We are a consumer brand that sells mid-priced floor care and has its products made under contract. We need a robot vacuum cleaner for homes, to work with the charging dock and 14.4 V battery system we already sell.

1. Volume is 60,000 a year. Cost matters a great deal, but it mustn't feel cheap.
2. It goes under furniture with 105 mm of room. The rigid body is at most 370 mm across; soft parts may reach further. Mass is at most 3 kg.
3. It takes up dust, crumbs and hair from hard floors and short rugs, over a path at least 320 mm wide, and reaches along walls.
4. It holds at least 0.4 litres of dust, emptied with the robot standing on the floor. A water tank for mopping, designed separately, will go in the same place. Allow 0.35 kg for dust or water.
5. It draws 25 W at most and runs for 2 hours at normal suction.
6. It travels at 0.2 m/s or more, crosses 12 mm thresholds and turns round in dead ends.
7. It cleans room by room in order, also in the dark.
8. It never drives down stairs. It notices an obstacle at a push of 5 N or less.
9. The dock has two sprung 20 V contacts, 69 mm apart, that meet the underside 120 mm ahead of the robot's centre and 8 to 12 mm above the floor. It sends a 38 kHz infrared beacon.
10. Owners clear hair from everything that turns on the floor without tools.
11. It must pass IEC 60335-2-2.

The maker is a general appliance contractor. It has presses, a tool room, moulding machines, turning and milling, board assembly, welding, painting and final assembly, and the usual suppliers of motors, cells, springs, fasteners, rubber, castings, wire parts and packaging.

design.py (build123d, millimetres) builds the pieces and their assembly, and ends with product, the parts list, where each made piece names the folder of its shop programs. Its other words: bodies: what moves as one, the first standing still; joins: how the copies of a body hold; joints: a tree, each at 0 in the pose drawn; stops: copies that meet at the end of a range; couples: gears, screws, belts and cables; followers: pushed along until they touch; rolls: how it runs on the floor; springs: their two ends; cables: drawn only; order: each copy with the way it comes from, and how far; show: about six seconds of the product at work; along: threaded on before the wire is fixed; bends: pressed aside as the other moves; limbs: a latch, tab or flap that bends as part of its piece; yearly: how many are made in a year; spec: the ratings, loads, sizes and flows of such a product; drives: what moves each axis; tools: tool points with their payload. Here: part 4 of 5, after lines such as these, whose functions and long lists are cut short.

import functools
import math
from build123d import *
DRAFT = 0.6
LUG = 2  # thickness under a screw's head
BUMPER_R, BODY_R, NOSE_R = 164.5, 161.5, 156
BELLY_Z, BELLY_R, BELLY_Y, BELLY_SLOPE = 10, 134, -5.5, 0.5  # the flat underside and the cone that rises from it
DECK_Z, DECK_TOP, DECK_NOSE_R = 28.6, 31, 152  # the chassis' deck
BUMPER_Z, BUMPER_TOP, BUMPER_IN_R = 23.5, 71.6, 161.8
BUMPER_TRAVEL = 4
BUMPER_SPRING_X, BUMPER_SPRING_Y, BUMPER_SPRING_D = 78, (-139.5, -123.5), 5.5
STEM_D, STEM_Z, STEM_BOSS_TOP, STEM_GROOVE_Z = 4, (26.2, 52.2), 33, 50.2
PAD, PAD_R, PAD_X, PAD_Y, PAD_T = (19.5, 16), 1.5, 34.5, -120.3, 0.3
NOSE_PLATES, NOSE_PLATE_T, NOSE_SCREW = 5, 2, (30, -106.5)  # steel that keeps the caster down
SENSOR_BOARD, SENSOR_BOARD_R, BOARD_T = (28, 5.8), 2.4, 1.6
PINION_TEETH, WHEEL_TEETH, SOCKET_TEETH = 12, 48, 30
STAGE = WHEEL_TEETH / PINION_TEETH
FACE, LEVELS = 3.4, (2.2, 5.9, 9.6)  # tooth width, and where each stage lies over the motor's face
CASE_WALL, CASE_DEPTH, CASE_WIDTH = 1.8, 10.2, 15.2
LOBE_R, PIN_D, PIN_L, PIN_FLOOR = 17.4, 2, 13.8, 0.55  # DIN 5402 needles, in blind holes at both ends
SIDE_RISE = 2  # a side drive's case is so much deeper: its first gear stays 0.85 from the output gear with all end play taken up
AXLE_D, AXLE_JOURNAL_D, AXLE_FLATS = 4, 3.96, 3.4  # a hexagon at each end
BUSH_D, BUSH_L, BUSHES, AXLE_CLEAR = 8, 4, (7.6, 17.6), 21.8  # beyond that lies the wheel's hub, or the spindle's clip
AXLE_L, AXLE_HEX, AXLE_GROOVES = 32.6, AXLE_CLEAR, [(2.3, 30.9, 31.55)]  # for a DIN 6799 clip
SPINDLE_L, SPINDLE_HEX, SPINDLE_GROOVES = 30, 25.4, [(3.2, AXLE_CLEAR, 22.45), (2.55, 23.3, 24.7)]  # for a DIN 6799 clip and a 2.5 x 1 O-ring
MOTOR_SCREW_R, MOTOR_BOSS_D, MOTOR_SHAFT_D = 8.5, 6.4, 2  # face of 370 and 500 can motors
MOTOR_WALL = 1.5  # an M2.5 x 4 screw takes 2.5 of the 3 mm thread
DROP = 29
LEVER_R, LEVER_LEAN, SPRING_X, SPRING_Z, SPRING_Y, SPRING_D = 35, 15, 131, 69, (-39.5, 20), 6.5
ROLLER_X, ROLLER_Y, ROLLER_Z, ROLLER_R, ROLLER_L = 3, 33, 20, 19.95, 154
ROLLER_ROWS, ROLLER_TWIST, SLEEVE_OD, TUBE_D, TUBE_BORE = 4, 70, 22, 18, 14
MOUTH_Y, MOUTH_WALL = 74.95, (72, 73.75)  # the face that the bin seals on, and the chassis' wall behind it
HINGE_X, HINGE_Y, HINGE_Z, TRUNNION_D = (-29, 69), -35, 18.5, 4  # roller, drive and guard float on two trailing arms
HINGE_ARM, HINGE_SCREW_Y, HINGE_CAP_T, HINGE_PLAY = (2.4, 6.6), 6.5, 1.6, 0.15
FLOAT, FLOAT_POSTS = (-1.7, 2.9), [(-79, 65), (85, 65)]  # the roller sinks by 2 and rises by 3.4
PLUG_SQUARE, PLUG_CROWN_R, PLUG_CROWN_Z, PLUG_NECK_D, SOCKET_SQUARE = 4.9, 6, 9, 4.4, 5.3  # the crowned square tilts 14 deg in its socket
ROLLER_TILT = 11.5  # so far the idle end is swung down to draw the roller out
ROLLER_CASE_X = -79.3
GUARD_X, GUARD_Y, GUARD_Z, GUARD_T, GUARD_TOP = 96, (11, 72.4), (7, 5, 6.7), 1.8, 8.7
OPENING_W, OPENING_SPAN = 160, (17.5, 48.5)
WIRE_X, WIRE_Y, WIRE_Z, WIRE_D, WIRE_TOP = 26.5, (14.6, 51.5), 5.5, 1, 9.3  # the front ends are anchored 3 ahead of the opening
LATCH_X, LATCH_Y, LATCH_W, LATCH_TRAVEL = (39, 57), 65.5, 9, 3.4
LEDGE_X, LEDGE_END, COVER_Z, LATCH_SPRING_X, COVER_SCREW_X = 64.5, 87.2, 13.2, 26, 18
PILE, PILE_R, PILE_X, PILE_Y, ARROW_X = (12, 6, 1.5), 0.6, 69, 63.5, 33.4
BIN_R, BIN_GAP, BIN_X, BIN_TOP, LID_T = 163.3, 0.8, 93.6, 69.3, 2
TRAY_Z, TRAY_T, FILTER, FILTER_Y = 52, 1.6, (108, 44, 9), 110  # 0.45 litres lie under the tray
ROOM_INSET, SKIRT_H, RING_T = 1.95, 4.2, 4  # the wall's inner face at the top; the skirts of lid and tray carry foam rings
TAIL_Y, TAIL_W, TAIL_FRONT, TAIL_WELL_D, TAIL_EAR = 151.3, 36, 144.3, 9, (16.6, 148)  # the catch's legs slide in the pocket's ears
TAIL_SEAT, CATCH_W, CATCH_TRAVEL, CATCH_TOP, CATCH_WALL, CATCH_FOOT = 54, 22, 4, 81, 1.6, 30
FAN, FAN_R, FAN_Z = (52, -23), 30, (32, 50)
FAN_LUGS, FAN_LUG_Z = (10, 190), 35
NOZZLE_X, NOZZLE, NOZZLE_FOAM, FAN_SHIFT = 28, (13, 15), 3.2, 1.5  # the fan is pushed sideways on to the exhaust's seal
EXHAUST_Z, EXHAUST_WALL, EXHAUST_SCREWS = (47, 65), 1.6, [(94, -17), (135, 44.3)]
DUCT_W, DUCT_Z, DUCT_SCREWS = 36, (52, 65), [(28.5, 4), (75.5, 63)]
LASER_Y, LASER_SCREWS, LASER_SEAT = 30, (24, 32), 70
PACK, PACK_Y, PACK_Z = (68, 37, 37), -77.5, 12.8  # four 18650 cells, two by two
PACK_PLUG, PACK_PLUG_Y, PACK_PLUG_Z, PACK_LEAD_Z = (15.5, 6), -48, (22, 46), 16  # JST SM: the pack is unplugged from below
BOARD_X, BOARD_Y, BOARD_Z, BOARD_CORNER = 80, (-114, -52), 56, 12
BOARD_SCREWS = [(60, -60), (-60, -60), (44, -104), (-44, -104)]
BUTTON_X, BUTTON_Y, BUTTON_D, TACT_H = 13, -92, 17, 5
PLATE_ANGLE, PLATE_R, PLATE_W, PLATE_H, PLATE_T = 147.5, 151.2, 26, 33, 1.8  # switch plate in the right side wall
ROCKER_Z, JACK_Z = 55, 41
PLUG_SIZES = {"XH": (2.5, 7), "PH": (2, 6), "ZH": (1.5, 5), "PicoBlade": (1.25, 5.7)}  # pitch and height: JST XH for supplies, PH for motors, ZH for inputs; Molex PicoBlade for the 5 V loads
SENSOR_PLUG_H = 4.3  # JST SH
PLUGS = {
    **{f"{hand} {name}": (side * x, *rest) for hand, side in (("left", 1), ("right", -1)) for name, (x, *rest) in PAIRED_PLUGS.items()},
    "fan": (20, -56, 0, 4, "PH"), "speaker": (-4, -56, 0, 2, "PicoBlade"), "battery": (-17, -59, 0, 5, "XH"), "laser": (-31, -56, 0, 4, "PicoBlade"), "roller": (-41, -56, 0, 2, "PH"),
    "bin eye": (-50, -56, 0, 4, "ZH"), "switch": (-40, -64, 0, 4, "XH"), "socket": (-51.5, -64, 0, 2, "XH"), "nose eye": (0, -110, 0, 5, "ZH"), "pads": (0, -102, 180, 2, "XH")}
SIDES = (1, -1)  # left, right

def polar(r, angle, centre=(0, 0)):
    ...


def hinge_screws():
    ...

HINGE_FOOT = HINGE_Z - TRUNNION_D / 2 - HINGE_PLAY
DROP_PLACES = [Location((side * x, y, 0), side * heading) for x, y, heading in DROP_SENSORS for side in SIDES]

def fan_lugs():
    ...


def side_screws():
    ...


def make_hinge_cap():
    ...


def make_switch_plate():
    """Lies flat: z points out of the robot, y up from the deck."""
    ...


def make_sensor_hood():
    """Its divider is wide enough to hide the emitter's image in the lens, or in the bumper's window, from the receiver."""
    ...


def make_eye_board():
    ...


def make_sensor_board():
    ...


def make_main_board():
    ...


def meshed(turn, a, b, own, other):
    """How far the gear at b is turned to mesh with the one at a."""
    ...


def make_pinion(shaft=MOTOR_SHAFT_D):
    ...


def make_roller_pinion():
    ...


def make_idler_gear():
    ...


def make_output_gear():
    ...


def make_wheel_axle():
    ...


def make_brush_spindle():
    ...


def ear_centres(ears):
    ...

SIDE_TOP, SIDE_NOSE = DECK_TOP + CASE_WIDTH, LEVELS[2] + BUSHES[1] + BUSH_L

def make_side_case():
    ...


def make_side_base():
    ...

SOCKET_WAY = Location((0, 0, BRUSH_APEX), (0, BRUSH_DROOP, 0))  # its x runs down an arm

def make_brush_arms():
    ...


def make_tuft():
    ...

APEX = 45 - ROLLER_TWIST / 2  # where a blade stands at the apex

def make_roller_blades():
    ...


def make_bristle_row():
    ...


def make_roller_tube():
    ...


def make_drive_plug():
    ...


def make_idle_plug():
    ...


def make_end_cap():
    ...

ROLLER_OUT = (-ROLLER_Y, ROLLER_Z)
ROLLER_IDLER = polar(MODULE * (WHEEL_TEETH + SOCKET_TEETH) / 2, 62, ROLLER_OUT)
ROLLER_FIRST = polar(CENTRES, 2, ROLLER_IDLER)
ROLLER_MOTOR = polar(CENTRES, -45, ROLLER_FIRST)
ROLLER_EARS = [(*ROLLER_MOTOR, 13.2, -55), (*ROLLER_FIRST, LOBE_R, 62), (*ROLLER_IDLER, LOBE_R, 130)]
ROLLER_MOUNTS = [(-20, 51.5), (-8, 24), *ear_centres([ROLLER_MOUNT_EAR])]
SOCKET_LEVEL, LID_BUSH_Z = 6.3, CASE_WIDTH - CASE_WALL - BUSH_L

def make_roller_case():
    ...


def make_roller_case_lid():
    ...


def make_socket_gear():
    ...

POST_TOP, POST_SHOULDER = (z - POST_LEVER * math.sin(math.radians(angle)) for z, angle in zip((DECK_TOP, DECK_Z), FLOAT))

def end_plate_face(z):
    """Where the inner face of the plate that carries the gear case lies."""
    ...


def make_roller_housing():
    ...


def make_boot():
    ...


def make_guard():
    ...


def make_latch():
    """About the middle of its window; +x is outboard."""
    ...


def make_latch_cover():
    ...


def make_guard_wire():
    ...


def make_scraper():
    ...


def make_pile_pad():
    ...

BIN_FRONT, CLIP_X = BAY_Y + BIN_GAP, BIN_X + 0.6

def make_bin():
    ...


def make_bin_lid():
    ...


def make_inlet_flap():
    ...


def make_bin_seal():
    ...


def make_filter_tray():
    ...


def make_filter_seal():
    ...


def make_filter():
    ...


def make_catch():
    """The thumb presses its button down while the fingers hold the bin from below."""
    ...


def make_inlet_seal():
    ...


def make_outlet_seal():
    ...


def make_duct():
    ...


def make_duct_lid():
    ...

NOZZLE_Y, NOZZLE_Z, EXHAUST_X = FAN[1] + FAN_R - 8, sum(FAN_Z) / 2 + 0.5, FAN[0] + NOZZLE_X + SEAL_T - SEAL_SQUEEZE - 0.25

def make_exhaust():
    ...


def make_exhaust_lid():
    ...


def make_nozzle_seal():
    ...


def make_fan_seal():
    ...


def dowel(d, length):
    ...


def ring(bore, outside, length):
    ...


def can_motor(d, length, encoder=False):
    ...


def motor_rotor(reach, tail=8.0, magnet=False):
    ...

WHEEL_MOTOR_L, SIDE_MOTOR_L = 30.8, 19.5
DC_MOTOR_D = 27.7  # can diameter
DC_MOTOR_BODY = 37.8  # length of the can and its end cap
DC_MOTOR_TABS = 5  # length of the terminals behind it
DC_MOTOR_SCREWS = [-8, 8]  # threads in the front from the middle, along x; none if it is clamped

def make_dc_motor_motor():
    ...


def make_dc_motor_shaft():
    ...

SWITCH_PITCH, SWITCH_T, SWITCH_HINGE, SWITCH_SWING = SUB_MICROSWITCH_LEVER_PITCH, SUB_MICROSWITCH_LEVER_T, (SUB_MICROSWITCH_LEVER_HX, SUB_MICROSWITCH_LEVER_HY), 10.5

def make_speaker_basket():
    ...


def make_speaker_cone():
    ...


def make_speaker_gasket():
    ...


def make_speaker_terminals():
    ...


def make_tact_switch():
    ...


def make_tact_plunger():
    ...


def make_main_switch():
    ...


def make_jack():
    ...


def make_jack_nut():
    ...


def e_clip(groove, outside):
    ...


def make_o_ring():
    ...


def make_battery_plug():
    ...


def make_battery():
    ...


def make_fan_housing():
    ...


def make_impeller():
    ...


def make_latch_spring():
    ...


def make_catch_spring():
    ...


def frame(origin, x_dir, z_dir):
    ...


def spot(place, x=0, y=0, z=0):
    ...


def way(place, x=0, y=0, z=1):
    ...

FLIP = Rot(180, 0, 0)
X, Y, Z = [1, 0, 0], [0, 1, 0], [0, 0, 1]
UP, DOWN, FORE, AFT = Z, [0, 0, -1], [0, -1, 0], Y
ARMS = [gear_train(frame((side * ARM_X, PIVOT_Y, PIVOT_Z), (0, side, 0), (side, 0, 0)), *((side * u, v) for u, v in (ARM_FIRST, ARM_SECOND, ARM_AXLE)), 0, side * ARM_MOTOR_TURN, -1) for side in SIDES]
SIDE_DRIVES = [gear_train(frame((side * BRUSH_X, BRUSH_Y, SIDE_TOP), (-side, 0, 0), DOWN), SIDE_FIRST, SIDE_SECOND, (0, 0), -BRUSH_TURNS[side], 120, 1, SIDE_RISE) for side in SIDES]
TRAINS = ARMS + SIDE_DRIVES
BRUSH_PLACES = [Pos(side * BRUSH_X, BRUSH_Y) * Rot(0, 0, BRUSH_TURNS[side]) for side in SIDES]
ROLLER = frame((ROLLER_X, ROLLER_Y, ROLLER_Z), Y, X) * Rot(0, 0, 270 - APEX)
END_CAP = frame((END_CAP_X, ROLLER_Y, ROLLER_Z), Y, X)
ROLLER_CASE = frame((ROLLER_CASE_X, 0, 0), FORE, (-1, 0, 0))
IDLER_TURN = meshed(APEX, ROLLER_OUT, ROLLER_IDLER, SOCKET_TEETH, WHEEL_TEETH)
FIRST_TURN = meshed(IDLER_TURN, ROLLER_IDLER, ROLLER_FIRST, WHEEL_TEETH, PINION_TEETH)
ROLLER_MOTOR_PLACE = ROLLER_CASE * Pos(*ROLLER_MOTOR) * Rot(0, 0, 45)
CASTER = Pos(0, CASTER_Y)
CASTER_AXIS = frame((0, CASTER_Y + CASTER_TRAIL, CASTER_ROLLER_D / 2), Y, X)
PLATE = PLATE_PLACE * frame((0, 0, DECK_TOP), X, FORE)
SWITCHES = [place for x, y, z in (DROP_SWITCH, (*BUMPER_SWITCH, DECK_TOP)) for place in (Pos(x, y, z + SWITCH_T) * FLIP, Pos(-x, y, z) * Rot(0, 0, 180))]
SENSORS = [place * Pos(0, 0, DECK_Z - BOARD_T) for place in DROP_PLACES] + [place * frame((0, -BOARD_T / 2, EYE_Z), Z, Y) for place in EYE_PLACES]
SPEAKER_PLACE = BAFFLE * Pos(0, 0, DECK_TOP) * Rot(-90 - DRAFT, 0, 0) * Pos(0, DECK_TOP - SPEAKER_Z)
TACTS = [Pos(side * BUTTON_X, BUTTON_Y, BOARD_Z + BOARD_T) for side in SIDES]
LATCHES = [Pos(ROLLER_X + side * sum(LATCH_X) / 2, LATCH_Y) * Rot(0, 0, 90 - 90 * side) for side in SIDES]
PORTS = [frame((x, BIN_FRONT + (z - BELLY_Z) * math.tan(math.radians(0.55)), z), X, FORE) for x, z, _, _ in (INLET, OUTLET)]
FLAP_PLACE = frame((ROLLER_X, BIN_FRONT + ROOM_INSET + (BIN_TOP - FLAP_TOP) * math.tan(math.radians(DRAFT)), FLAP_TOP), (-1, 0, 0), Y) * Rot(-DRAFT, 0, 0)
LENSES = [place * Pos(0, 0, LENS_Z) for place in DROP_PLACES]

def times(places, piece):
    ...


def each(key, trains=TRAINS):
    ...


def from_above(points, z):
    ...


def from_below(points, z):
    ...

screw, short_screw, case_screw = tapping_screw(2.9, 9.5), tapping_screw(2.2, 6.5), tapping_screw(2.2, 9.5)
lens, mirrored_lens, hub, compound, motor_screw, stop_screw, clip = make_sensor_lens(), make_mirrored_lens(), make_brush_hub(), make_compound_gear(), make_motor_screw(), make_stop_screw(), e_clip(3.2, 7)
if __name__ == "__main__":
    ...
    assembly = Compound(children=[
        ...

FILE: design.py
        *times(each("case", SIDE_DRIVES), make_side_case()),  # Side gear case
        *times(each("case", SIDE_DRIVES), make_side_base()),  # Side gear base
        *times(from_above(side_screws(), SIDE_TOP - CASE_DEPTH + LUG), case_screw),  # Side drive screw
        *times(each("motor", SIDE_DRIVES), can_motor(32, SIDE_MOTOR_L)),  # Side motor
        *times(each("motor", SIDE_DRIVES), motor_rotor(6.2)),  # Side rotor
        BRUSH_PLACES[0] * hub,  # Left brush hub-1
        BRUSH_PLACES[1] * hub,  # Right brush hub-1
        *times(BRUSH_PLACES, make_brush_arms()),  # Brush arms
        *times([place * Rot(0, 0, 120 * k) for place in BRUSH_PLACES for k in range(3)], make_tuft()),  # Bristle tuft
        *times(each("pinion"), make_pinion()),  # Pinion
        *times(each("gears") + [ROLLER_CASE * Pos(*ROLLER_FIRST, LEVELS[0]) * Rot(0, 0, FIRST_TURN)], compound),  # Compound gear
        *times(each("axle"), make_output_gear()),  # Output gear
        *times(each("axle", ARMS), make_wheel_axle()),  # Wheel axle
        *times([place * Pos(0, 0, AXLE_GROOVES[0][1] + 0.02) for place in each("axle", ARMS)], e_clip(2.3, 6)),  # Wheel clip
        *times(each("axle", SIDE_DRIVES), make_brush_spindle()),  # Brush spindle
        *times([place * Pos(0, 0, AXLE_CLEAR + 0.02) for place in each("axle", SIDE_DRIVES)], clip),  # Spindle clip
        *times([place * Pos(0, 0, sum(SPINDLE_GROOVES[1][1:]) / 2) for place in each("axle", SIDE_DRIVES)], make_o_ring()),  # Spindle ring
        *times(each("bushes") + [ROLLER_CASE * Pos(*ROLLER_OUT, LID_BUSH_Z)], ring(AXLE_D, BUSH_D, BUSH_L)),  # Bush
        *times(each("pins", ARMS) + [ROLLER_CASE * Pos(*at, (CASE_WIDTH - PIN_L) / 2) for at in (ROLLER_FIRST, ROLLER_IDLER)], dowel(PIN_D, PIN_L)),  # Gear pin
        *times(each("pins", SIDE_DRIVES), dowel(PIN_D, PIN_L + SIDE_RISE)),  # Long gear pin
        *times(each("screws") + [ROLLER_MOTOR_PLACE * Pos(x, 0, MOTOR_WALL) for x in DC_MOTOR_SCREWS], motor_screw),  # Motor screw
        Location() * make_roller_housing(),  # Roller housing-1
        *times(from_above(FLOAT_POSTS, POST_TOP), stop_screw),  # Housing screw
        *times(from_above([(x, HINGE_Y) for x in HINGE_X], HINGE_FOOT - HINGE_CAP_T), make_hinge_cap()),  # Hinge cap
        *times(from_below(hinge_screws(), HINGE_FOOT - HINGE_CAP_T), short_screw),  # Hinge screw
        frame((0, MOUTH_Y, 0), X, FORE) * make_boot(),  # Throat boot-1
        ROLLER_CASE * make_roller_case(),  # Roller gear case-1
        ROLLER_CASE * make_roller_case_lid(),  # Roller gear lid-1
        *times([ROLLER_CASE * Pos(*at, CASE_DEPTH + LUG) for at in ear_centres(ROLLER_EARS)], case_screw),  # Lid screw
        *times([ROLLER_CASE * Pos(u, v, ROLLER_CASE_X - end_plate_face(v - 2)) * FLIP for u, v in ROLLER_MOUNTS], short_screw),  # Mount screw
        ROLLER_MOTOR_PLACE * make_dc_motor_motor(),  # Roller motor-1
        ROLLER_MOTOR_PLACE * make_dc_motor_shaft(),  # Roller rotor-1
        ROLLER_CASE * Pos(*ROLLER_MOTOR, LEVELS[0]) * Rot(0, 0, meshed(FIRST_TURN, ROLLER_FIRST, ROLLER_MOTOR, WHEEL_TEETH, PINION_TEETH)) * make_roller_pinion(),  # Roller pinion-1
        ROLLER_CASE * Pos(*ROLLER_IDLER, SOCKET_LEVEL) * Rot(0, 0, IDLER_TURN) * make_idler_gear(),  # Idler gear-1
        ROLLER_CASE * Pos(*ROLLER_OUT) * Rot(0, 0, APEX) * make_socket_gear(),  # Socket gear-1
        ROLLER_CASE * Pos(*ROLLER_OUT, 1) * ring(10, 12.9, 5),  # Drive bearing inner-1
        ROLLER_CASE * Pos(*ROLLER_OUT, 1) * ring(13.2, 19, 5),  # Drive bearing outer-1
        ROLLER * make_roller_tube(),  # Roller tube-1
        ROLLER * make_roller_blades(),  # Roller blades-1
        *times([ROLLER * Rot(0, 0, k * 360 / ROLLER_ROWS) for k in range(ROLLER_ROWS)], make_bristle_row()),  # Bristle row
        ROLLER * Pos(0, 0, -ROLLER_L / 2) * FLIP * make_drive_plug(),  # Drive plug-1
        ROLLER * Pos(0, 0, ROLLER_L / 2) * make_idle_plug(),  # Idle plug-1
        ROLLER * Pos(0, 0, ROLLER_L / 2) * dowel(4, 10),  # Roller pin-1
        END_CAP * ring(4, 5.6, 4),  # Idle bearing inner-1
        END_CAP * ring(5.9, 9, 4),  # Idle bearing outer-1
        END_CAP * make_end_cap(),  # End cap-1
        Location() * make_guard(),  # Roller guard-1
        *times([Pos(ROLLER_X + side * WIRE_X, 0, WIRE_Z) for side in SIDES], make_guard_wire()),  # Guard wire
        Pos(ROLLER_X, OPENING_SPAN[1], GUARD_Z[1]) * make_scraper(),  # Scraper-1
        *times([Pos(ROLLER_X + side * PILE_X, PILE_Y, GUARD_Z[2] - PILE[2]) for side in SIDES], make_pile_pad()),  # Pile pad
        *times(LATCHES, make_latch()),  # Latch
        *times([frame((ROLLER_X + side * LATCH_SPRING_X, LATCH_Y, GUARD_Z[2] + GUARD_T + 2.2), Y, (side, 0, 0)) for side in SIDES], make_latch_spring()),  # Latch spring
        Pos(ROLLER_X, LATCH_Y, COVER_Z) * make_latch_cover(),  # Latch cover-1
        *times([Pos(ROLLER_X + side * COVER_SCREW_X, LATCH_Y, COVER_Z + 1.8) for side in SIDES], short_screw),  # Cover screw
        Location() * make_bin(),  # Bin-1
        Location() * make_bin_lid(),  # Bin lid-1
        Location() * make_filter_tray(),  # Filter tray-1
        *times([Pos(0, 0, z - RING_T) for z in (BIN_TOP, TRAY_Z)], make_bin_seal()),  # Bin seal
        Pos(0, FILTER_Y, TRAY_Z + TRAY_T) * make_filter(),  # Filter-1
        Pos(0, FILTER_Y, TRAY_Z + TRAY_T) * make_filter_seal(),  # Filter seal-1
        FLAP_PLACE * make_inlet_flap(),  # Inlet flap-1
        Location() * make_catch(),  # Bin catch-1
        Pos(0, TAIL_Y, TAIL_SEAT) * make_catch_spring(),  # Catch spring-1
        Pos(0, TAIL_Y, TAIL_SEAT - LUG) * FLIP * stop_screw,  # Tail screw-1
        PORTS[0] * make_inlet_seal(),  # Inlet seal-1
        PORTS[1] * make_outlet_seal(),  # Outlet seal-1
        Pos(*FAN) * make_fan_housing(),  # Fan housing-1
        Pos(*FAN) * make_impeller(),  # Impeller-1
        *times(from_above(fan_lugs(), FAN_LUG_Z + LUG), screw),  # Fan screw
        Pos(*FAN, FAN_Z[1]) * make_fan_seal(),  # Fan seal-1
        Location() * make_duct(),  # Duct-1
        Location() * make_duct_lid(),  # Duct lid-1
        *times(from_above(DUCT_SCREWS, DUCT_Z[0] + LUG), screw),  # Duct screw
        Location() * make_exhaust(),  # Exhaust duct-1
        Location() * make_exhaust_lid(),  # Exhaust lid-1
        *times(from_above(EXHAUST_SCREWS, EXHAUST_Z[1]), screw),  # Exhaust screw
        frame((EXHAUST_X + (EXHAUST_Z[1] - NOZZLE_Z) * math.tan(math.radians(DRAFT)), NOZZLE_Y, NOZZLE_Z), FORE, (-1, 0, 0)) * Rot(DRAFT, 0, 0) * make_nozzle_seal(),  # Nozzle seal-1
        Pos(0, PACK_Y, PACK_Z) * make_battery(),  # Battery pack-1
        Pos(PLUGS["battery"][0], PACK_PLUG_Y) * make_battery_plug(),  # Battery plug-1
        Pos(0, 0, BOARD_Z) * make_main_board(),  # Main board-1
        *times(from_above(BOARD_SCREWS, BOARD_Z + BOARD_T), screw),  # Board screw
        *times(TACTS, make_tact_switch()),  # Tact switch
        *times(TACTS, make_tact_plunger()),  # Tact plunger
        *times([*SENSORS[:6], SENSORS[-1]], make_sensor_board()),  # Sensor board
        *times(SENSORS[6:-1], make_eye_board()),  # Eye board
        *times([place * FLIP for place in SENSORS[:-1]], make_sensor_hood()),  # Sensor hood
        LENSES[0] * lens,  # Front lens-1
        LENSES[1] * mirrored_lens,  # Mirrored front lens-1
        *times(LENSES[3:5], lens),  # Side lens
        *times([LENSES[2], LENSES[5]], mirrored_lens),  # Mirrored side lens
        SPEAKER_PLACE * make_speaker_basket(),  # Speaker basket-1
        SPEAKER_PLACE * make_speaker_cone(),  # Speaker cone-1
        SPEAKER_PLACE * make_speaker_gasket(),  # Speaker gasket-1
        SPEAKER_PLACE * make_speaker_terminals(),  # Speaker terminals-1
        PLATE * make_switch_plate(),  # Switch plate-1
        PLATE * Pos(0, ROCKER_Z - DECK_TOP, PLATE_T) * make_main_switch(),  # Main switch-1
        PLATE * Pos(0, JACK_Z - DECK_TOP, PLATE_T) * make_jack(),  # Charging socket-1
        PLATE * Pos(0, JACK_Z - DECK_TOP, -4) * make_jack_nut(),  # Socket nut-1
    ])


# ================================================================ the product
def made(folder, material, finish, **more):
    return {"folder": folder, "material": material, "finish": finish, **more}


def bought(name, material, finish, grams, **more):
    return {"bought": name, "material": material, "finish": finish, "grams": grams, **more}


def face_threads(r):
    return [{"male": False, "d": 2.5, "pitch": 0.45, "from": [x, 0, 0], "to": [x, 0, -3]} for x in (-r, r)]


def copies(name, *numbers):
    return [f"{name}-{n}" for n in numbers]


def span(name, first, last):
    return copies(name, *range(first, last + 1))


def put(names, source=None, travel=30, **more):
    return {"put": [names] if isinstance(names, str) else names, **({"from": source, "travel": travel} if source else {}), **more}


def back(direction):
    return [-v for v in direction]


def hinge(name, on, at, axis, **more):
    return {"name": name, "type": "hinge", "on": on, "moves": name, "at": at, "axis": axis, **more}


def slide(name, on, at, axis, travel, **more):
    return {"name": name, "type": "slide", "on": on, "moves": name, "at": at, "axis": axis, "range": [0, travel], **more}


def mesh(follows, drive, ratio, *between):
    return {"follows": follows, "drive": drive, "ratio": ratio, "between": list(between)}


BLACK, WHITE, GREY, SMOKED, NATURAL = "#2b282c plastic", "#f2f2f0 plastic", "#5c5e60 plastic", "#3f4856 smoked clear plastic", "#ece8dc plastic"
POM = "acetal (POM)"
WHEEL_MOTOR = "brushed DC motor 370 with magnetic encoder, 12 V 5 W, 6000 rpm, 3 mN m, knurled shaft"
SIDE_MOTOR = "brushed DC motor RF-500, 12 V 2 W, 9000 rpm, 1.5 mN m, knurled shaft"
ROLLER_MOTOR_NAME = "small brushed DC motor 385, 12 V, 9500 rpm, knurled shaft"
BLOWER = "brushless fan motor with 60 mm centrifugal blower and driver, 14.4 V 12 W, 15000 rpm"
LASER = "360 degree laser distance scanner with belt motor, 5 V 2 W"
MICROSWITCH = "subminiature microswitch with lever, 13 x 6, 3 A, PCB"
LOUDSPEAKER = "small loudspeaker 28 x 5, 8 ohm, 0.5 W"
TACT = "tactile switch 6 x 6 x 5, surface mount, 1.6 N"

pieces = {
    "Chassis": made("chassis", "ABS", BLACK), "Underside panel": made("panel", "ABS", BLACK), "Label": made("label", "PET", "white plastic"),
    "Charging pad": made("charging_pad", "brass C260", "nickel", set=True),
    "Nose plate": made("nose_plate", "cold-rolled steel DC01", "zinc steel"),
    "Top shell": made("top_shell", "ABS", WHITE), "Top trim": made("top_trim", "ABS", WHITE), "Turret cap": made("turret_cap", "ABS", WHITE), "Button": made("button", "ABS", "#c9cbcd plastic"),
    "Bumper": made("bumper", "ABS", BLACK), "Bumper window": made("bumper_window", "PC", "#140c10 plastic"), "Bumper strip": made("bumper_strip", "ABS", BLACK),
    "Caster cup": made("caster_cup", POM, "black plastic"), "Caster roller": made("caster_roller", "PA6", WHITE), "Caster stem": made("caster_stem", "cold-heading steel C10C", "zinc steel"),
    "Left arm": made("left_arm", "ABS", BLACK), "Right arm": made("right_arm", "ABS", BLACK),
    "Left arm cover": made("left_arm_cover", "ABS", BLACK), "Right arm cover": made("right_arm_cover", "ABS", BLACK),
    "Left shroud": made("left_shroud", "ABS", BLACK), "Right shroud": made("right_shroud", "ABS", BLACK),
    "Wheel hub": made("wheel_hub", "ABS", BLACK), "Tyre": made("tyre", "TPE", "#505052 rubber"),
    "Pinion": made("pinion", "PA6", NATURAL), "Roller pinion": made("roller_pinion", "PA6", NATURAL), "Compound gear": made("compound_gear", POM, WHITE),
    "Output gear": made("output_gear", "PA6", NATURAL), "Idler gear": made("idler_gear", "PA6", NATURAL), "Socket gear": made("socket_gear", POM, WHITE),
    "Wheel axle": made("wheel_axle", "stainless steel 304", "stainless steel"), "Brush spindle": made("brush_spindle", "stainless steel 304", "stainless steel"),
    "Side gear case": made("side_case", "ABS", BLACK), "Side gear base": made("side_base", "ABS", BLACK),
    "Left brush hub": made("brush_hub", "ABS", "#48682c plastic"), "Right brush hub": made("brush_hub", "ABS", "#8a2c3c plastic"), "Brush arms": made("brush_arms", "TPE", "#414246 rubber"),
    "Roller housing": made("roller_housing", "ABS", BLACK), "Roller gear case": made("roller_case", "ABS", BLACK), "Roller gear lid": made("roller_case_lid", "ABS", BLACK),
    "Roller tube": made("roller_tube", "ABS", BLACK), "Roller blades": made("roller_blades", "TPE", "#62676e rubber"),
    "Drive plug": made("drive_plug", "ABS", BLACK), "Idle plug": made("idle_plug", "ABS", BLACK), "End cap": made("end_cap", "ABS", GREY),
    "Roller guard": made("guard", "ABS", "#343135 plastic"), "Guard wire": made("guard_wire", "stainless steel 304", "stainless steel"),
    "Scraper": made("scraper", "rubber EPDM", "#403e40 rubber"), "Pile pad": made("pile_pad", "felt", "#56646c felt"),
    "Latch": made("latch", POM, GREY), "Latch cover": made("latch_cover", "ABS", BLACK),
    "Bin": made("bin", "PC", SMOKED), "Bin lid": made("bin_lid", "PC", SMOKED), "Filter tray": made("filter_tray", "ABS", "#39414e plastic"),
    "Inlet flap": made("inlet_flap", "rubber EPDM", "black rubber"), "Bin catch": made("catch", POM, "black plastic"),
    **{f"{use} seal": made(f"{use.lower()}_seal", "foam", "black foam") for use in ("Inlet", "Outlet", "Fan", "Nozzle", "Bin", "Filter")},
    "Duct": made("duct", "ABS", BLACK), "Duct lid": made("duct_lid", "ABS", BLACK), "Exhaust duct": made("exhaust", "ABS", BLACK), "Exhaust lid": made("exhaust_lid", "ABS", BLACK),
    "Hinge cap": made("hinge_cap", "ABS", BLACK), "Throat boot": made("boot", "TPE", "black rubber"), "Switch plate": made("switch_plate", "ABS", BLACK),
    "Front lens": made("sensor_lens", "PC", "#b4b8bc plastic"), "Side lens": made("sensor_lens", "PC", "#140c10 plastic"), "Sensor hood": made("sensor_hood", "PA6", "black plastic"),
    "Mirrored front lens": made("mirrored_lens", "PC", "#b4b8bc plastic"), "Mirrored side lens": made("mirrored_lens", "PC", "#140c10 plastic"),
    "Main board": made("main_board", "FR4", "green"), "Sensor board": made("sensor_board", "FR4", "green"), "Eye board": made("eye_board", "FR4", "green"),
    **{name: made(name.lower().replace(" ", "_"), "stainless steel 304", "stainless steel") for name in ("Bumper spring", "Latch spring", "Catch spring")},
    "Suspension spring": made("suspension_spring", "spring steel", "steel"),
    "Wheel motor": bought(WHEEL_MOTOR, "steel", "zinc steel", 58, threads=face_threads(MOTOR_SCREW_R)), "Wheel rotor": bought(WHEEL_MOTOR, "steel", "steel", 3),
    "Side motor": bought(SIDE_MOTOR, "steel", "zinc steel", 45, threads=face_threads(MOTOR_SCREW_R)), "Side rotor": bought(SIDE_MOTOR, "steel", "steel", 0.4),
    "Roller motor": bought(ROLLER_MOTOR_NAME, "steel", "zinc steel", 75.2, threads=face_threads(DC_MOTOR_SCREWS[1])), "Roller rotor": bought(ROLLER_MOTOR_NAME, "steel", "steel", 0.5),
    "Fan housing": bought(BLOWER, "PBT-GF30", "black plastic", 120), "Impeller": bought(BLOWER, "PBT-GF30", "black plastic", 15),
    "Laser base": bought(LASER, "ABS", "black plastic", 130), "Laser head": bought(LASER, "ABS", "black plastic", 50),
    "Battery pack": bought("lithium-ion pack, 4 x 18650 in series, 14.4 V 2600 mAh, with protection board and thermistor", "PVC", "blue plastic", 200),
    "Microswitch": bought(MICROSWITCH, "pbt", "black plastic", 0.45), "Switch lever": bought(MICROSWITCH, "stainless steel 301", "stainless steel", 0.1), "Switch terminals": bought(MICROSWITCH, "brass", "silver-plated", 0.066),
    "Tact switch": bought(TACT, "pa6", "black plastic", 0.25), "Tact plunger": bought(TACT, "pom", "grey plastic", 0.03),
    "Main switch": bought("rectangular rocker switch 15 x 10.5, cut-out 13.5 x 8.5, 1-pole, 6 A", "pa6", "black plastic", 2),
    "Speaker basket": bought(LOUDSPEAKER, "zinc steel", "zinc steel", 5.2), "Speaker cone": bought(LOUDSPEAKER, "paper or polyester film", "black", 0.16, flexible=True),
    "Speaker gasket": bought(LOUDSPEAKER, "grey board", "grey", 0.08), "Speaker terminals": bought(LOUDSPEAKER, "epoxy board with solder pads", "green", 0.03),
    "Filter": bought("pleated HEPA filter cartridge 108 x 44 x 9, faced with dark mesh", "paper", "#454c58 felt", 12),
    "Bristle tuft": bought("tuft of nylon bristles, 3 x 60", "PA6", "#8b8d8b plastic", 0.4), "Bristle row": bought("tufted nylon brush strip, 154 long", "PA6", "#111113 plastic", 2.5),
    "Bush": bought("sintered bronze bush 4 x 8 x 4", "sintered bronze", "bronze", 1),
    "Charging socket": {"bought": "JACK 5.5x2.1"}, "Socket nut": {"bought": "ISO4035 M8x1"}, "Battery plug": bought("JST SM five-way plug in its panel socket, 3 A a way", "pa6", "black plastic", 2.2),
    "Stem clip": {"bought": "DIN6799 3.2"}, "Spindle clip": {"bought": "DIN6799 3.2"}, "Wheel clip": {"bought": "DIN6799 2.3"}, "Spindle ring": {"bought": "ORING 2.5x1"},
    "Drive bearing inner": {"bought": "BEARING 6800"}, "Drive bearing outer": {"bought": "BEARING 6800"}, "Idle bearing inner": {"bought": "BEARING 684"}, "Idle bearing outer": {"bought": "BEARING 684"},
    "Gear pin": bought("needle roller 2 x 13.8, DIN 5402", "bearing steel 100Cr6", "steel", 0.34), "Long gear pin": bought("needle roller 2 x 15.8, DIN 5402", "bearing steel 100Cr6", "steel", 0.39),
    "Pivot pin": {"bought": "ISO2338 3x10"}, "Caster axle": {"bought": "ISO2338 3x28"}, "Roller pin": {"bought": "ISO2338 4x10"},
    "Motor screw": {"bought": "ISO7045 M2.5x4"},  # with a nylon locking patch
    "Panel screw": {"bought": "TAPPING 2.9x9.5", "finish": "blackened steel"},
    **{f"{use} screw": bought("tapping screw 2.9 x 9.5 with flanged head 8", "steel", "blackened steel", 0.9, threads=[{"male": True, "d": 2.9, "pitch": -1.1, "from": [0, 0, 0], "to": [0, 0, -9.5]}]) for use in ("Tail", "Housing")},
    **{f"{use} screw": {"bought": "TAPPING 2.9x9.5"} for use in ("Shell", "Shroud", "Exhaust", "Fan", "Duct", "Board")},
    **{f"{use} screw": {"bought": "TAPPING 2.2x9.5"} for use in ("Turret", "Arm", "Side drive", "Lid")},
    **{f"{use} screw": {"bought": "TAPPING 2.2x6.5"} for use in ("Laser", "Mount", "Cover", "Hinge")},
    "Nose screw": bought("tapping screw 2.9 x 16", "steel", "zinc steel", 1.1, threads=[{"male": True, "d": 2.9, "pitch": -1.1, "from": [0, 0, 0], "to": [0, 0, -16]}]),
    "Switch screw": {"bought": "TAPPING 1.7x9.5"}, "Strip screw": {"bought": "TAPPING 2.2x6.5", "finish": "blackened steel"},
}

bodies, joints, couples, joins, stops, springs, followers, drives, groups = {"frame": ["Chassis-1"]}, [], [], [], [], [], [], [], []
HANDS = ("left", "right")


def add_train(k, name, carrier, axis, seat, pins, shaft, turning, rotor):
    """Bodies, joints and meshes of the k-th 64:1 train; seat is the half case that holds its pins and bushes."""
    train, pair = TRAINS[k - 1], (2 * k - 1, 2 * k)
    first, second = copies("Compound gear", *pair)
    bodies.update({name: [shaft, f"Output gear-{k}", *turning], f"{name} second gear": [second], f"{name} first gear": [first], f"{name} rotor": [rotor, f"Pinion-{k}"]})
    for body, place in ((name, train["axle"]), (f"{name} second gear", train["gears"][1]), (f"{name} first gear", train["gears"][0]), (f"{name} rotor", train["motor"])):
        joints.append(hinge(body, carrier, spot(place), axis))
    couples.extend([mesh(f"{name} second gear", name, -STAGE, second, f"Output gear-{k}"), mesh(f"{name} first gear", f"{name} second gear", -STAGE, first, second), mesh(f"{name} rotor", f"{name} first gear", -STAGE, f"Pinion-{k}", first)])
    joins.extend([[part, seat, "press"] for part in copies("Bush", *pair) + pins] + [[f"Output gear-{k}", shaft, "press"], [f"Pinion-{k}", rotor, "press"]])

for n, side, hand in zip((1, 2), SIDES, HANDS):
    Hand, out, pair, three = hand.title(), [side, 0, 0], (2 * n - 1, 2 * n), (3 * n - 2, 3 * n)
    arm, shroud = f"{Hand} arm-1", f"{Hand} shroud-1"
    # wheel module
    bodies[f"{hand} arm"] = [arm, f"{Hand} arm cover-1", f"Wheel motor-{n}", f"Pivot pin-{n}", *span("Arm screw", *three), *copies("Bush", *pair), *copies("Gear pin", *pair), *copies("Motor screw", *pair)]
    joints.append(hinge(f"{hand} arm", "frame", spot(ARMS[n - 1]["case"]), [-1, 0, 0], range=[0, DROP], lifted=True))
    add_train(n, f"{hand} wheel", f"{hand} arm", X, arm, copies("Gear pin", *pair), f"Wheel axle-{n}", [f"Wheel hub-{n}", f"Tyre-{n}", f"Wheel clip-{n}"], f"Wheel rotor-{n}")
    joins += [[f"Wheel hub-{n}", f"Wheel axle-{n}", "press"], [f"Wheel clip-{n}", f"Wheel axle-{n}", "snap"], [f"Pivot pin-{n}", f"{Hand} arm cover-1", "press"]]
    joins.append([f"Tyre-{n}", f"Wheel hub-{n}", "press"])  # stretched over the hub, its keys and its bead
    stops += [{"joint": f"{hand} arm", "at": at, "between": [arm, shroud]} for at in (0, DROP)]
    springs.append({"copy": f"Suspension spring-{n}", "from": [f"{hand} arm", [side * SPRING_X, SPRING_Y[0], SPRING_Z]], "to": ["frame", [side * SPRING_X, SPRING_Y[1], SPRING_Z]]})
    drives.append({"joint": f"{hand} wheel", "by": [f"Wheel motor-{n}", f"Wheel rotor-{n}"], "rated": 0.14, "peak": 0.3, "speed": 480})
    groups.append({"group": f"{hand} arm", "steps": [
        put(arm), put(f"Bush-{pair[0]}", out), put(f"Bush-{pair[1]}", back(out)), put([f"Wheel motor-{n}", f"Wheel rotor-{n}"], back(out), 45), put(copies("Motor screw", *pair), out), put(f"Pinion-{n}", out),
        put(copies("Gear pin", *pair), out), put(f"Compound gear-{pair[0]}", out), put(f"Compound gear-{pair[1]}", out), put(f"Wheel axle-{n}", out, 40), put(f"Output gear-{n}", out),
        put(f"{Hand} arm cover-1", out), put(span("Arm screw", *three), out), put(f"Pivot pin-{n}", out), put(f"Wheel hub-{n}", back(out), 50),
        put(f"Wheel clip-{n}", way(ARMS[n - 1]["axle"], -1, 0, 0), 10), put(f"Tyre-{n}", back(out), 50)]})
    # side brush
    k, pins, pair, brush_hub = n + 2, copies("Long gear pin", *pair), (2 * n + 3, 2 * n + 4), f"{Hand} brush hub-1"
    spindle, spindle_clip, spindle_ring = f"Brush spindle-{n}", f"Spindle clip-{n}", f"Spindle ring-{n}"
    add_train(k, f"{hand} brush", "frame", Z, f"Side gear base-{n}", pins, spindle, [spindle_clip, spindle_ring, brush_hub, f"Brush arms-{n}", *span("Bristle tuft", *three)], f"Side rotor-{n}")
    joins += [[spindle_clip, spindle, "snap"], [spindle_ring, spindle, "press"], [brush_hub, spindle_ring, "press"]]  # the hexagon drives the brush, the ring keeps it on
    joins += [[f"Brush arms-{n}", part, "overmould"] for part in (brush_hub, *span("Bristle tuft", *three))]
    drives.append({"joint": f"{hand} brush", "by": [f"Side motor-{n}", f"Side rotor-{n}"], "rated": 0.04, "peak": 0.1, "speed": 780})
    groups += [
        {"group": f"{hand} side motor", "steps": [put(f"Side gear case-{n}"), put([f"Side motor-{n}", f"Side rotor-{n}"], UP), put(copies("Motor screw", *pair), DOWN), put(f"Pinion-{k}", DOWN)]},
        {"group": f"{hand} side drive", "steps": [
            put(f"Side gear base-{n}"), put(f"Bush-{pair[0]}", UP), put(f"Bush-{pair[1]}", DOWN), put(pins, UP), put(spindle, UP, 40),
            put(spindle_clip, way(SIDE_DRIVES[n - 1]["axle"], -1, 0, 0), 10), put(spindle_ring, in_place="opened"), put(f"Output gear-{k}", UP),
            put(f"Compound gear-{pair[1]}", UP), put(f"Compound gear-{pair[0]}", UP), put(f"@{hand} side motor", UP)]},
        # the tufts lie in the mould with the hub before the rubber is shot
        {"group": f"{hand} brush", "steps": [put(brush_hub), put(f"Brush arms-{n}", in_place="poured"), *(put(tuft, way(BRUSH_PLACES[n - 1] * Rot(0, 0, 120 * i) * SOCKET_WAY, 1, 0, 0)) for i, tuft in enumerate(span("Bristle tuft", *three)))]}]
    # switches, buttons and latches
    for name, k, presser in ((f"{hand} drop switch", n, arm), (f"{hand} bumper switch", n + 2, "Bumper-1")):
        bodies[name] = [f"Switch lever-{k}"]
        joints.append(hinge(name, "frame", spot(SWITCHES[k - 1], *SWITCH_HINGE, SWITCH_T / 2), way(SWITCHES[k - 1], 0, 0, -1), range=[0, SWITCH_SWING]))
        followers.append({"joint": name, "between": [f"Switch lever-{k}", presser], "toward": -1})
    bodies.update({f"{hand} button": [f"Button-{n}"], f"{hand} key": [f"Tact plunger-{n}"], f"{hand} latch": [f"Latch-{n}"]})
    joints += [slide(f"{hand} {part}", "frame", spot(TACTS[n - 1], z=TACT_H), DOWN, 0.25) for part in ("button", "key")]
    followers.append({"joint": f"{hand} key", "between": [f"Tact plunger-{n}", f"Button-{n}"], "toward": -1})
    joints.append(slide(f"{hand} latch", "deck", spot(LATCHES[n - 1], z=GUARD_TOP), back(out), LATCH_TRAVEL))
    stops += [{"joint": f"{hand} latch", "at": at, "between": [f"Latch-{n}", "Roller guard-1"]} for at in (0, LATCH_TRAVEL)]
    spring_at = lambda x: [ROLLER_X + side * x, LATCH_Y, GUARD_Z[2] + GUARD_T + 2.2]
    springs.append({"copy": f"Latch spring-{n}", "from": ["deck", spring_at(LATCH_SPRING_X)], "to": [f"{hand} latch", spring_at(LATCH_X[0] - 1)]})
    springs.append({"copy": f"Bumper spring-{n}", **{end: [body, [side * BUMPER_SPRING_X, y, (DECK_Z + DECK_TOP) / 2]] for end, body, y in zip(("from", "to"), ("bumper", "frame"), BUMPER_SPRING_Y)}})
    joins.append([f"Charging pad-{n}", "Chassis-1", "stake"])  # its two tabs are folded over
    joins += [[f"Tact switch-{n}", "Main board-1", "solder"], [f"Guard wire-{n}", "Roller guard-1", "glue"], [f"Pile pad-{n}", "Roller guard-1", "glue"]]

LENS_COPIES = ["Front lens-1", "Mirrored front lens-1", *copies("Side lens", 1, 2), *copies("Mirrored side lens", 1, 2)]
HOODED = list(zip(span("Sensor hood", 1, 11), span("Sensor board", 1, 6) + span("Eye board", 1, 5)))
bodies.update({
    "deck": [
        "Roller housing-1", *copies("Housing screw", 1, 2), "Roller gear case-1", "Roller gear lid-1", *span("Lid screw", 1, 3), *span("Mount screw", 1, 3), "Roller motor-1", *copies("Motor screw", 9, 10),
        *copies("Gear pin", 5, 6), "Bush-9", "Drive bearing outer-1", "Idle bearing outer-1", "End cap-1", "Roller guard-1", "Scraper-1", "Latch cover-1",
        *(copy for name in ("Guard wire", "Pile pad", "Latch spring", "Cover screw") for copy in copies(name, 1, 2))],
    "bumper": ["Bumper-1", "Bumper window-1", "Bumper strip-1", *span("Strip screw", 1, 6)],
    "caster": ["Caster cup-1", "Caster axle-1", "Caster stem-1", "Stem clip-1"], "caster roller": ["Caster roller-1"],
    "roller": ["Roller tube-1", "Roller blades-1", *span("Bristle row", 1, 4), "Drive plug-1", "Idle plug-1", "Roller pin-1", "Idle bearing inner-1", "Socket gear-1", "Drive bearing inner-1"],
    "roller idler": ["Idler gear-1"], "roller first gear": ["Compound gear-9"], "roller rotor": ["Roller rotor-1", "Roller pinion-1"],
    "fan": ["Impeller-1"], "laser": ["Laser head-1"],
    "bin": ["Bin-1", "Bin lid-1", "Filter tray-1", "Filter-1", "Inlet flap-1", "Catch spring-1", "Inlet seal-1", "Outlet seal-1", "Bin seal-1", "Bin seal-2", "Filter seal-1"], "bin catch": ["Bin catch-1", "Tail screw-1"],
})
joints += [
    slide("bumper", "frame", [0, -BUMPER_R, BUMPER_Z], Y, BUMPER_TRAVEL),  # it also turns about either peg
    hinge("caster", "frame", spot(CASTER, z=STEM_BOSS_TOP), Z), hinge("caster roller", "caster", spot(CASTER_AXIS), X),
    hinge("deck", "frame", [HINGE_X[0], HINGE_Y, HINGE_Z], X, range=list(FLOAT), holds_by="load", lifted=True),  # it rests on the floor
    hinge("roller", "deck", spot(ROLLER), X),
    *(hinge(name, "deck", spot(ROLLER_CASE, *at, LEVELS[1]), X) for name, at in (("roller idler", ROLLER_IDLER), ("roller first gear", ROLLER_FIRST), ("roller rotor", ROLLER_MOTOR))),
    hinge("fan", "frame", [*FAN, FAN_Z[0]], Z), hinge("laser", "frame", [0, LASER_Y, LASER_SEAT], Z),
    slide("bin", "frame", [0, BIN_FRONT, DECK_TOP], Y, 90, comes_out=True, after={"bin catch": CATCH_TRAVEL}),
    slide("bin catch", "bin", [0, TAIL_Y, CATCH_TOP], DOWN, CATCH_TRAVEL),
]
couples += [
    mesh("roller idler", "roller", -SOCKET_TEETH / WHEEL_TEETH, "Idler gear-1", "Socket gear-1"),
    mesh("roller first gear", "roller idler", -STAGE, "Compound gear-9", "Idler gear-1"), mesh("roller rotor", "roller first gear", -STAGE, "Roller pinion-1", "Compound gear-9"),
]
stops += [{"joint": "bumper", "at": at, "between": [piece, "Chassis-1"]} for at, piece in ((0, "Bumper strip-1"), (BUMPER_TRAVEL, "Bumper-1"))]
stops += [{"joint": "deck", "at": at, "between": [piece, "Chassis-1"]} for at, piece in zip(FLOAT, ("Housing screw-1", "Roller housing-1"))]
stops += [{"joint": "bin catch", "at": at, "between": [piece, "Bin-1"]} for at, piece in ((0, "Tail screw-1"), (CATCH_TRAVEL, "Bin catch-1"))]
springs.append({"copy": "Catch spring-1", "from": ["bin", [0, TAIL_Y, TAIL_SEAT]], "to": ["bin catch", [0, TAIL_Y, CATCH_TOP - CATCH_WALL]]})
drives += [
    {"joint": "roller", "by": ["Roller motor-1", "Roller rotor-1"], "rated": 0.06, "peak": 0.15, "speed": 4800},
    {"joint": "fan", "by": ["Fan housing-1", "Impeller-1"], "rated": 0.005, "peak": 0.01, "speed": 90000},
    {"joint": "laser", "by": ["Laser base-1", "Laser head-1"], "rated": 0.003, "peak": 0.008, "speed": 1800},
]
joins += [
    ["Label-1", "Underside panel-1", "glue"], ["Top trim-1", "Top shell-1", "glue"], ["Bumper window-1", "Bumper-1", "glue"], ["Speaker gasket-1", "Chassis-1", "glue"], ["Main switch-1", "Switch plate-1", "snap"],
    ["Caster axle-1", "Caster cup-1", "snap"], ["Caster stem-1", "Caster cup-1", "press"], ["Stem clip-1", "Caster stem-1", "snap"],
    ["Gear pin-5", "Roller gear case-1", "press"], ["Gear pin-6", "Roller gear case-1", "press"], ["Bush-9", "Roller gear lid-1", "press"], ["Roller pinion-1", "Roller rotor-1", "press"],
    ["Drive bearing outer-1", "Roller gear case-1", "press"], ["Drive bearing inner-1", "Socket gear-1", "press"], ["Idle bearing outer-1", "End cap-1", "press"], ["Idle bearing inner-1", "Roller pin-1", "press"],
    ["Roller blades-1", "Roller tube-1", "overmould"], ["Drive plug-1", "Roller tube-1", "glue"], ["Idle plug-1", "Roller tube-1", "glue"], ["Roller pin-1", "Idle plug-1", "glue"],
    *([row, "Roller blades-1", "glue"] for row in span("Bristle row", 1, 4)), ["Scraper-1", "Roller guard-1", "glue"],
    ["Inlet seal-1", "Bin-1", "glue"], ["Outlet seal-1", "Bin-1", "glue"], ["Duct lid-1", "Duct-1", "weld"], ["Fan seal-1", "Fan housing-1", "glue"], ["Battery plug-1", "Chassis-1", "snap"],
    ["Throat boot-1", "Chassis-1", "glue"], ["Exhaust lid-1", "Exhaust duct-1", "weld"], ["Nozzle seal-1", "Exhaust duct-1", "glue"], ["Inlet flap-1", "Bin-1", "glue"], ["Bin lid-1", "Bin-1", "snap"],
    ["Bin seal-1", "Bin lid-1", "glue"], ["Bin seal-2", "Filter tray-1", "glue"], ["Filter seal-1", "Filter-1", "glue"],
    ["Bin seal-1", "Bin-1", "press"], ["Bin seal-2", "Bin-1", "press"], ["Filter seal-1", "Filter tray-1", "press"],  # a hand pulls lid, tray and filter out to empty the bin
    *([part, "Chassis-1", "press"] for part in (*LENS_COPIES, *span("Eye board", 1, 5), "Sensor board-7")), *([hood, board, "glue"] for hood, board in HOODED),
]
LEFT, RIGHT, OUTWARD = X, [-1, 0, 0], way(PLATE)
groups += [
    {"group": "caster roller", "steps": [put("Caster roller-1"), put("Caster axle-1", LEFT, 40)]},
    {"group": "caster", "steps": [put("Caster cup-1"), put("Caster stem-1", DOWN, 55), put("@caster roller", DOWN)]},
    *({"group": f"sensor {k}", "steps": [put(board), put(hood, way(SENSORS[k - 1], z=-1), 10)]} for k, (hood, board) in enumerate(HOODED, 1)),
    {"group": "switch plate", "steps": [put("Switch plate-1"), put(["Main switch-1", "Charging socket-1"], OUTWARD), put("Socket nut-1", back(OUTWARD))]},
    {"group": "roller", "steps": [
        put("Roller tube-1"), put("Roller blades-1", in_place="poured"), *(put(row, way(ROLLER * Rot(0, 0, 90 * k), 0, 1, 0)) for k, row in enumerate(span("Bristle row", 1, 4))),
        put("Drive plug-1", RIGHT), put("Idle plug-1", LEFT), put("Roller pin-1", LEFT),
        put(["Idle bearing inner-1", "Idle bearing outer-1"], LEFT), put("End cap-1", LEFT)]},
    {"group": "roller gear lid", "steps": [put("Roller gear lid-1"), put("Bush-9", LEFT)]},
    {"group": "roller drive", "steps": [
        put("Roller gear case-1"), put(["Drive bearing inner-1", "Drive bearing outer-1"], RIGHT), put(["Roller motor-1", "Roller rotor-1"], LEFT), put(copies("Motor screw", 9, 10), RIGHT), put("Roller pinion-1", RIGHT),
        put(copies("Gear pin", 5, 6), RIGHT), put("Compound gear-9", RIGHT), put("Socket gear-1", RIGHT), put("Idler gear-1", RIGHT), put("@roller gear lid", RIGHT), put(span("Lid screw", 1, 3), RIGHT)]},
    {"group": "roller housing", "steps": [
        put("Roller housing-1"), put("@roller drive", RIGHT, 60), put(span("Mount screw", 1, 3), LEFT),
        put("@roller", turn={"at": spot(ROLLER, z=-ROLLER_L / 2 - PLUG_CROWN_Z), "axis": Y, "angle": ROLLER_TILT}, path=[[7, 0, 0], [0, 0, -45]])]},
    {"group": "guard", "steps": [put("Roller guard-1"), put(copies("Guard wire", 1, 2), DOWN), put(["Scraper-1", *copies("Pile pad", 1, 2)], DOWN)]},
    {"group": "roller module", "steps": [  # the guard is hooked in at its front and swung shut; in use the latches give way on their ramps
        put("@roller housing"), put("@guard", turn={"at": [ROLLER_X, GUARD_Y[0], GUARD_TOP], "axis": X, "angle": -15}, path=[[0, 1.4, 0], [0, 0, -30]]),
        put(copies("Latch", 1, 2), UP, 45), put(copies("Latch spring", 1, 2), UP, 45), put("Latch cover-1", path=[[0, 0, 6], [0, 20, 0]]), put(copies("Cover screw", 1, 2), UP, 45)]},
    {"group": "exhaust", "steps": [put("Exhaust duct-1"), put("Exhaust lid-1", UP), put("Nozzle seal-1", RIGHT, 10)]},
    {"group": "duct", "steps": [put("Duct-1"), put("Duct lid-1", UP)]},
    {"group": "board", "steps": [put("Main board-1"), *(put([f"Tact switch-{n}", f"Tact plunger-{n}"], UP) for n in (1, 2))]},
    {"group": "top", "steps": [
        put("Top shell-1"), put(copies("Button", 1, 2), UP), put("Top trim-1", UP), put("Turret cap-1", UP), put(span("Turret screw", 1, 3), DOWN), put(["Laser base-1", "Laser head-1"], DOWN, 70), put(span("Laser screw", 1, 4), DOWN)]},
    {"group": "bumper", "steps": [put("Bumper-1"), put("Bumper window-1", AFT, 100)]},
    {"group": "lid", "steps": [put("Bin lid-1"), put("Bin seal-1", DOWN)]}, {"group": "filter", "steps": [put("Filter-1"), put("Filter seal-1", DOWN)]},
    {"group": "tray", "steps": [put("Filter tray-1"), put("Bin seal-2", DOWN), put("@filter", UP)]},
    {"group": "bin", "steps": [
        put("Bin-1"), put(["Inlet seal-1", "Outlet seal-1"], FORE), put("Inlet flap-1", path=[[0, 3, 0], [0, 0, 50]]), put("Catch spring-1", UP), put("Bin catch-1", UP, 60), put("Tail screw-1", DOWN, 45),
        put("@tray", UP, 35)]},
]
order = [
    *groups, put("Chassis-1"), put(copies("Charging pad", 1, 2), DOWN), *(put(f"@sensor {k}", DOWN) for k in range(1, 7)), put(LENS_COPIES, DOWN),
    *(put(f"@sensor {k}", UP, 50) for k in range(7, 12)),
    put("Sensor board-7", UP, 50), put([f"Speaker {part}-1" for part in ("basket", "cone", "gasket", "terminals")], UP, 50), put("@caster", DOWN, 55), put("Stem clip-1", RIGHT, 10), put("@switch plate", UP, 50), put("Battery plug-1", UP, 50),
    *(put([f"Microswitch-{n}", f"Switch lever-{n}", f"Switch terminals-{n}"], UP, 50) for n in (3, 4)), put(copies("Switch screw", 3, 4), UP, 50),
    *(put(f"@{hand} arm", UP, 80) for hand in HANDS), put(["Left shroud-1", "Right shroud-1"], UP, 50), put(span("Shroud screw", 1, 6), UP, 50),
    *(put([f"Microswitch-{n}", f"Switch lever-{n}", f"Switch terminals-{n}"], UP) for n in (1, 2)), put(copies("Switch screw", 1, 2), UP), put(copies("Suspension spring", 1, 2), UP),
    *(put(f"@{hand} side drive", UP, 70) for hand in HANDS), put(span("Side drive screw", 1, 6), UP, 50),
    put("@roller module", DOWN, 70), put(copies("Hinge cap", 1, 2), DOWN), put(span("Hinge screw", 1, 4), DOWN), put(copies("Housing screw", 1, 2), UP, 50), put("Throat boot-1", AFT, 40),
    put("@exhaust", UP, 50), put(copies("Exhaust screw", 1, 2), UP),
    put(["Fan housing-1", "Impeller-1"], path=[[-FAN_SHIFT, 0, 0], [0, 0, 60]]), put(copies("Fan screw", 1, 2), UP, 50), put("Fan seal-1", UP), put("@duct", UP), put(copies("Duct screw", 1, 2), UP),
    *(put(plate, UP) for plate in span("Nose plate", 1, NOSE_PLATES)), put(copies("Nose screw", 1, 2), UP),
    put("@board", UP), put(span("Board screw", 1, 4), UP), put("@bin", AFT, 95), put("@lid", UP), put("@top", UP, 60), put(span("Shell screw", 1, 6), DOWN, 70),
    put("@bumper", FORE, 170), put(copies("Bumper spring", 1, 2), DOWN), put("Bumper strip-1", DOWN), put(span("Strip screw", 1, 6), DOWN),
    put("Battery pack-1", DOWN, 55), put("Underside panel-1", DOWN, 40), put(span("Panel screw", 1, 5), DOWN), put("Label-1", DOWN),
    *(put(f"@{hand} brush", DOWN) for hand in HANDS),
]


def plug_size(plug):
    return PLUG_SIZES[PLUGS[plug][-1]]


def core(d, colour, corners, body="frame"):
    """Straight runs and bends of 3.2 diameters, on body as far as the first bend."""
    points = [Vector(*corner) for corner in corners]
    runs = [(b - a).normalized() for a, b in zip(points, points[1:])]
    through = [(points[0], runs[0])]
    for corner, come, go in zip(points[1:], runs, runs[1:]):
        reach = 3.2 * d * math.tan(math.radians(come.get_angle(go)) / 2)
        through += [(corner - come * reach, come), (corner + go * reach, go)]
    through.append((points[-1], runs[-1]))
    return {"d": d, "finish": f"{colour} plastic", "through": [[body if k < 3 else "frame", [round(v, 2) for v in at], [round(v, 3) for v in to]] for k, (at, to) in enumerate(through)]}


def lead(d, colour, plug, z, *corners, pin=0, body="frame"):
    """A corner without a height lies at z, from where the core drops into its plug on the main board."""
    x, y, turn, *_ = PLUGS[plug]
    end = polar(pin, turn, (x, y))
    return core(d, colour, [(*corner, z)[:3] for corner in (*corners, end, (*end, BOARD_Z + BOARD_T + plug_size(plug)[1]))], body)


def loom(d, colours, plug, z, starts, *corners, body="frame"):
    """Cores that run side by side at z, from the end of their starts round the corners to their pins."""
    x, y, turn, *_ = PLUGS[plug]
    seats = [k - (len(starts) - 1) / 2 for k in range(len(starts))]
    line = [Vector(*starts[0][-1][:2]), *(Vector(*corner) for corner in corners), Vector(x, y)]
    lefts = [Vector(Z).cross(b - a).normalized() for a, b in zip(line, line[1:])]
    starts = sorted(starts, key=lambda start: Vector(*start[-1][:2]).dot(lefts[0]))
    pitch = math.copysign(plug_size(plug)[0], Vector(*polar(1, turn)).dot(lefts[-1]))
    cores = []
    for seat, start, colour in zip(seats, starts, colours):
        bends = [corner + (a + b) * seat * (d + 0.1) / (1 + a.dot(b)) for corner, a, b in zip(line[1:], lefts, lefts[1:])]
        cores.append(lead(d, colour, plug, z, *start, *((bend.X, bend.Y) for bend in bends), pin=seat * pitch, body=body))
    return cores


def rising(place, x, y, z, out=0):
    """Corners of a lead that leaves a part along its z and then rises."""
    knee = spot(place, x, y, z + out)
    return [spot(place, x, y, z), *([knee] if out else []), knee[:2]]


def sensor_lead(k, plug, z, *corners):
    """Four or five cores in one sheath."""
    return lead(1.4, "grey", plug, z, *rising(SENSORS[k], 0, 0, BOARD_T + SENSOR_PLUG_H, 0 if k < len(DROP_PLACES) else 4.6), *corners)


def rear_drop_lead(k, side, plug):
    """It passes under the exhaust or the speaker before it rises."""
    x, y, z = spot(SENSORS[k], z=BOARD_T + SENSOR_PLUG_H)
    return lead(1.4, "grey", plug, HIGH, (x, y, z), (x, y, 38.5), (side * 128, 45.5, 38.5), (side * 128, 45.5), (side * 92, 20), (side * 88, -60))


LOW, MIDDLE, HIGH = 68.9, 71.3, 73.7  # the levels at which the leads cross under the top shell
POLES = ((1, "red"), (-1, "black"))
CORES, SIGNAL = ("red", "black", "yellow", "blue", "green", "white"), ("yellow", "black")
PACK_CORES, PACK_PINS = ("red", "red", "white", "black", "black"), [PLUGS["battery"][0] + k * plug_size("battery")[0] for k in range(-2, 3)]
FAN_GLAND = Pos(*FAN, 36) * Rot(0, 0, 222) * frame((FAN_R, 0, 0), Y, X)
JACK_TAIL = PLATE * FLIP * Pos(0, DECK_TOP - JACK_Z, 11.2)
LASER_PLUG = frame((-20, LASER_Y - 18, 61.5), Y, RIGHT)

# Rails: pack 14.4 V (12 to 16.8), 1.7 A running and 3.7 A at most, through a 5 A fuse, the 6 A main switch and a shunt; each pole has two 3 A ways in the plugs.
#   3.3 V 0.1 A for the controller from an AP63203 that pack or dock feeds, so a flat robot wakes on its dock.
#   5 V 1.5 A from a TPS5430, and 3.3 V 0.7 A for mapping computer, sensors and encoders from a second AP63203: both are off in standby, which leaves under 1 mA.
#   20 V from the dock's pads or the socket (centre pin plus), through a diode each to a four-cell MAX1873T on the pack's side of the switch. It holds 0.8 A, then 16.8 V within 0.75%, by itself;
#   the controller ends the charge on the taper or on the pack's thermistor, and the pack's board backs both.
# Wheel motors: a DRV8870 each, limited to 0.4 A (0.3 N m, which the gears bear), with the encoder on one six-way lead.
# Side and roller motors: a MOSFET and a shunt each, red and black leads; the controller stops a side brush at 0.1 N m and the roller at 0.15.
# Fan: its own driver; pack volts, PWM and tacho on a four-way lead; the controller throttles it when the pack gives 25 W. Laser: 5 V, serial data to the mapping computer and its motor's PWM on a four-way lead.
# Six drop sensors, five obstacle eyes and the bin's eye: 3.3 V, an analogue input and the emitters' pulse, on four-way leads. Each is read lit and dark;
#   no difference counts as a drop, so a blinded or unplugged sensor stops the robot. A fifth core brings each obstacle eye's 38 kHz receiver to a digital input.
# Lift and bumper switches: a digital input each, two-way leads. Speaker: a PAM8302 amplifier. The main switch cuts all drives.
cables = [
    *(core(1.6, colour, [(x, PACK_Y + 16.3, PACK_LEAD_Z), (x, PACK_PLUG_Y, PACK_LEAD_Z), (x, PACK_PLUG_Y, PACK_PLUG_Z[0])]) for x, colour in zip(PACK_PINS, PACK_CORES)),
    *loom(1.6, PACK_CORES, "battery", 72, [[(x, PACK_PLUG_Y, PACK_PLUG_Z[1]), (x, PACK_PLUG_Y)] for x in PACK_PINS]),
    *loom(1.3, ["red"] * 4, "switch", HIGH, [rising(PLATE * FLIP, x, DECK_TOP - ROCKER_Z + dy, 14.7, out) for x in (0, 5) for dy, out in ((-0.7, 4.5), (0.7, 6))], (-114, 54), (-74, 30), (-74, -20), (-40, -45)),
    *loom(1.3, CORES, "socket", MIDDLE, [[spot(JACK_TAIL, x), *rising(JACK_TAIL, x - 4.7, 0, out)] for x, out in ((0, 4.4), (2.2, 6.2))], (-123, 51), (-81, 26), (-81, -20), (-55, -45)),
    *loom(1.1, CORES, "fan", LOW, [rising(FAN_GLAND, 1.8 * k - 2.7, 0, 0, 4) for k in range(4)]),
    # the laser's lead lies in a loop of 150 spare, so that it is plugged in with the top shell held beside the robot
    *loom(1, CORES, "laser", LOW, [[spot(LASER_PLUG, 1.2 * k - 1.8), *((x, y, 61.5) for x, y in ((-40 + 1.2 * k, 10.2 + 1.2 * k), (-40 + 1.2 * k, 54 + 1.2 * k), (-56 - 1.2 * k, 54 + 1.2 * k), (-56 - 1.2 * k, -14 - 1.2 * k), (-56 - 1.2 * k, -32))), (-56 - 1.2 * k, -32)] for k in range(4)], (-50, -42), (-31, -46)),
    *loom(1, CORES, "speaker", MIDDLE, [rising(SPEAKER_PLACE * FLIP, x, 8.9, 3.9, 4) for x in (-1.35, 1.35)], (-118, 38), (-86, 14), (-86, -26), (-4, -38)),
    sensor_lead(6, "nose eye", LOW), sensor_lead(11, "bin eye", LOW, (-66, -25)),
]
for pole, colour in POLES:
    tab = spot(ROLLER_MOTOR_PLACE, pole * DC_MOTOR_D / 3, 0, -DC_MOTOR_BODY - DC_MOTOR_TABS + 0.5 + 0.8 * (pole + 1))
    cables.append(lead(1.3, colour, "roller", LOW if pole > 0 else MIDDLE, tab, tab[:2], pin=pole, body="deck"))
    cables.append(lead(1.3, colour, "pads", MIDDLE, (pole * PAD_X, PAD_Y + 1.5 - PAD[1] / 2, BELLY_Z + LUG + PAD_T), (pole * PAD_X, PAD_Y + 1.5 - PAD[1] / 2), pin=-1.25 * pole))
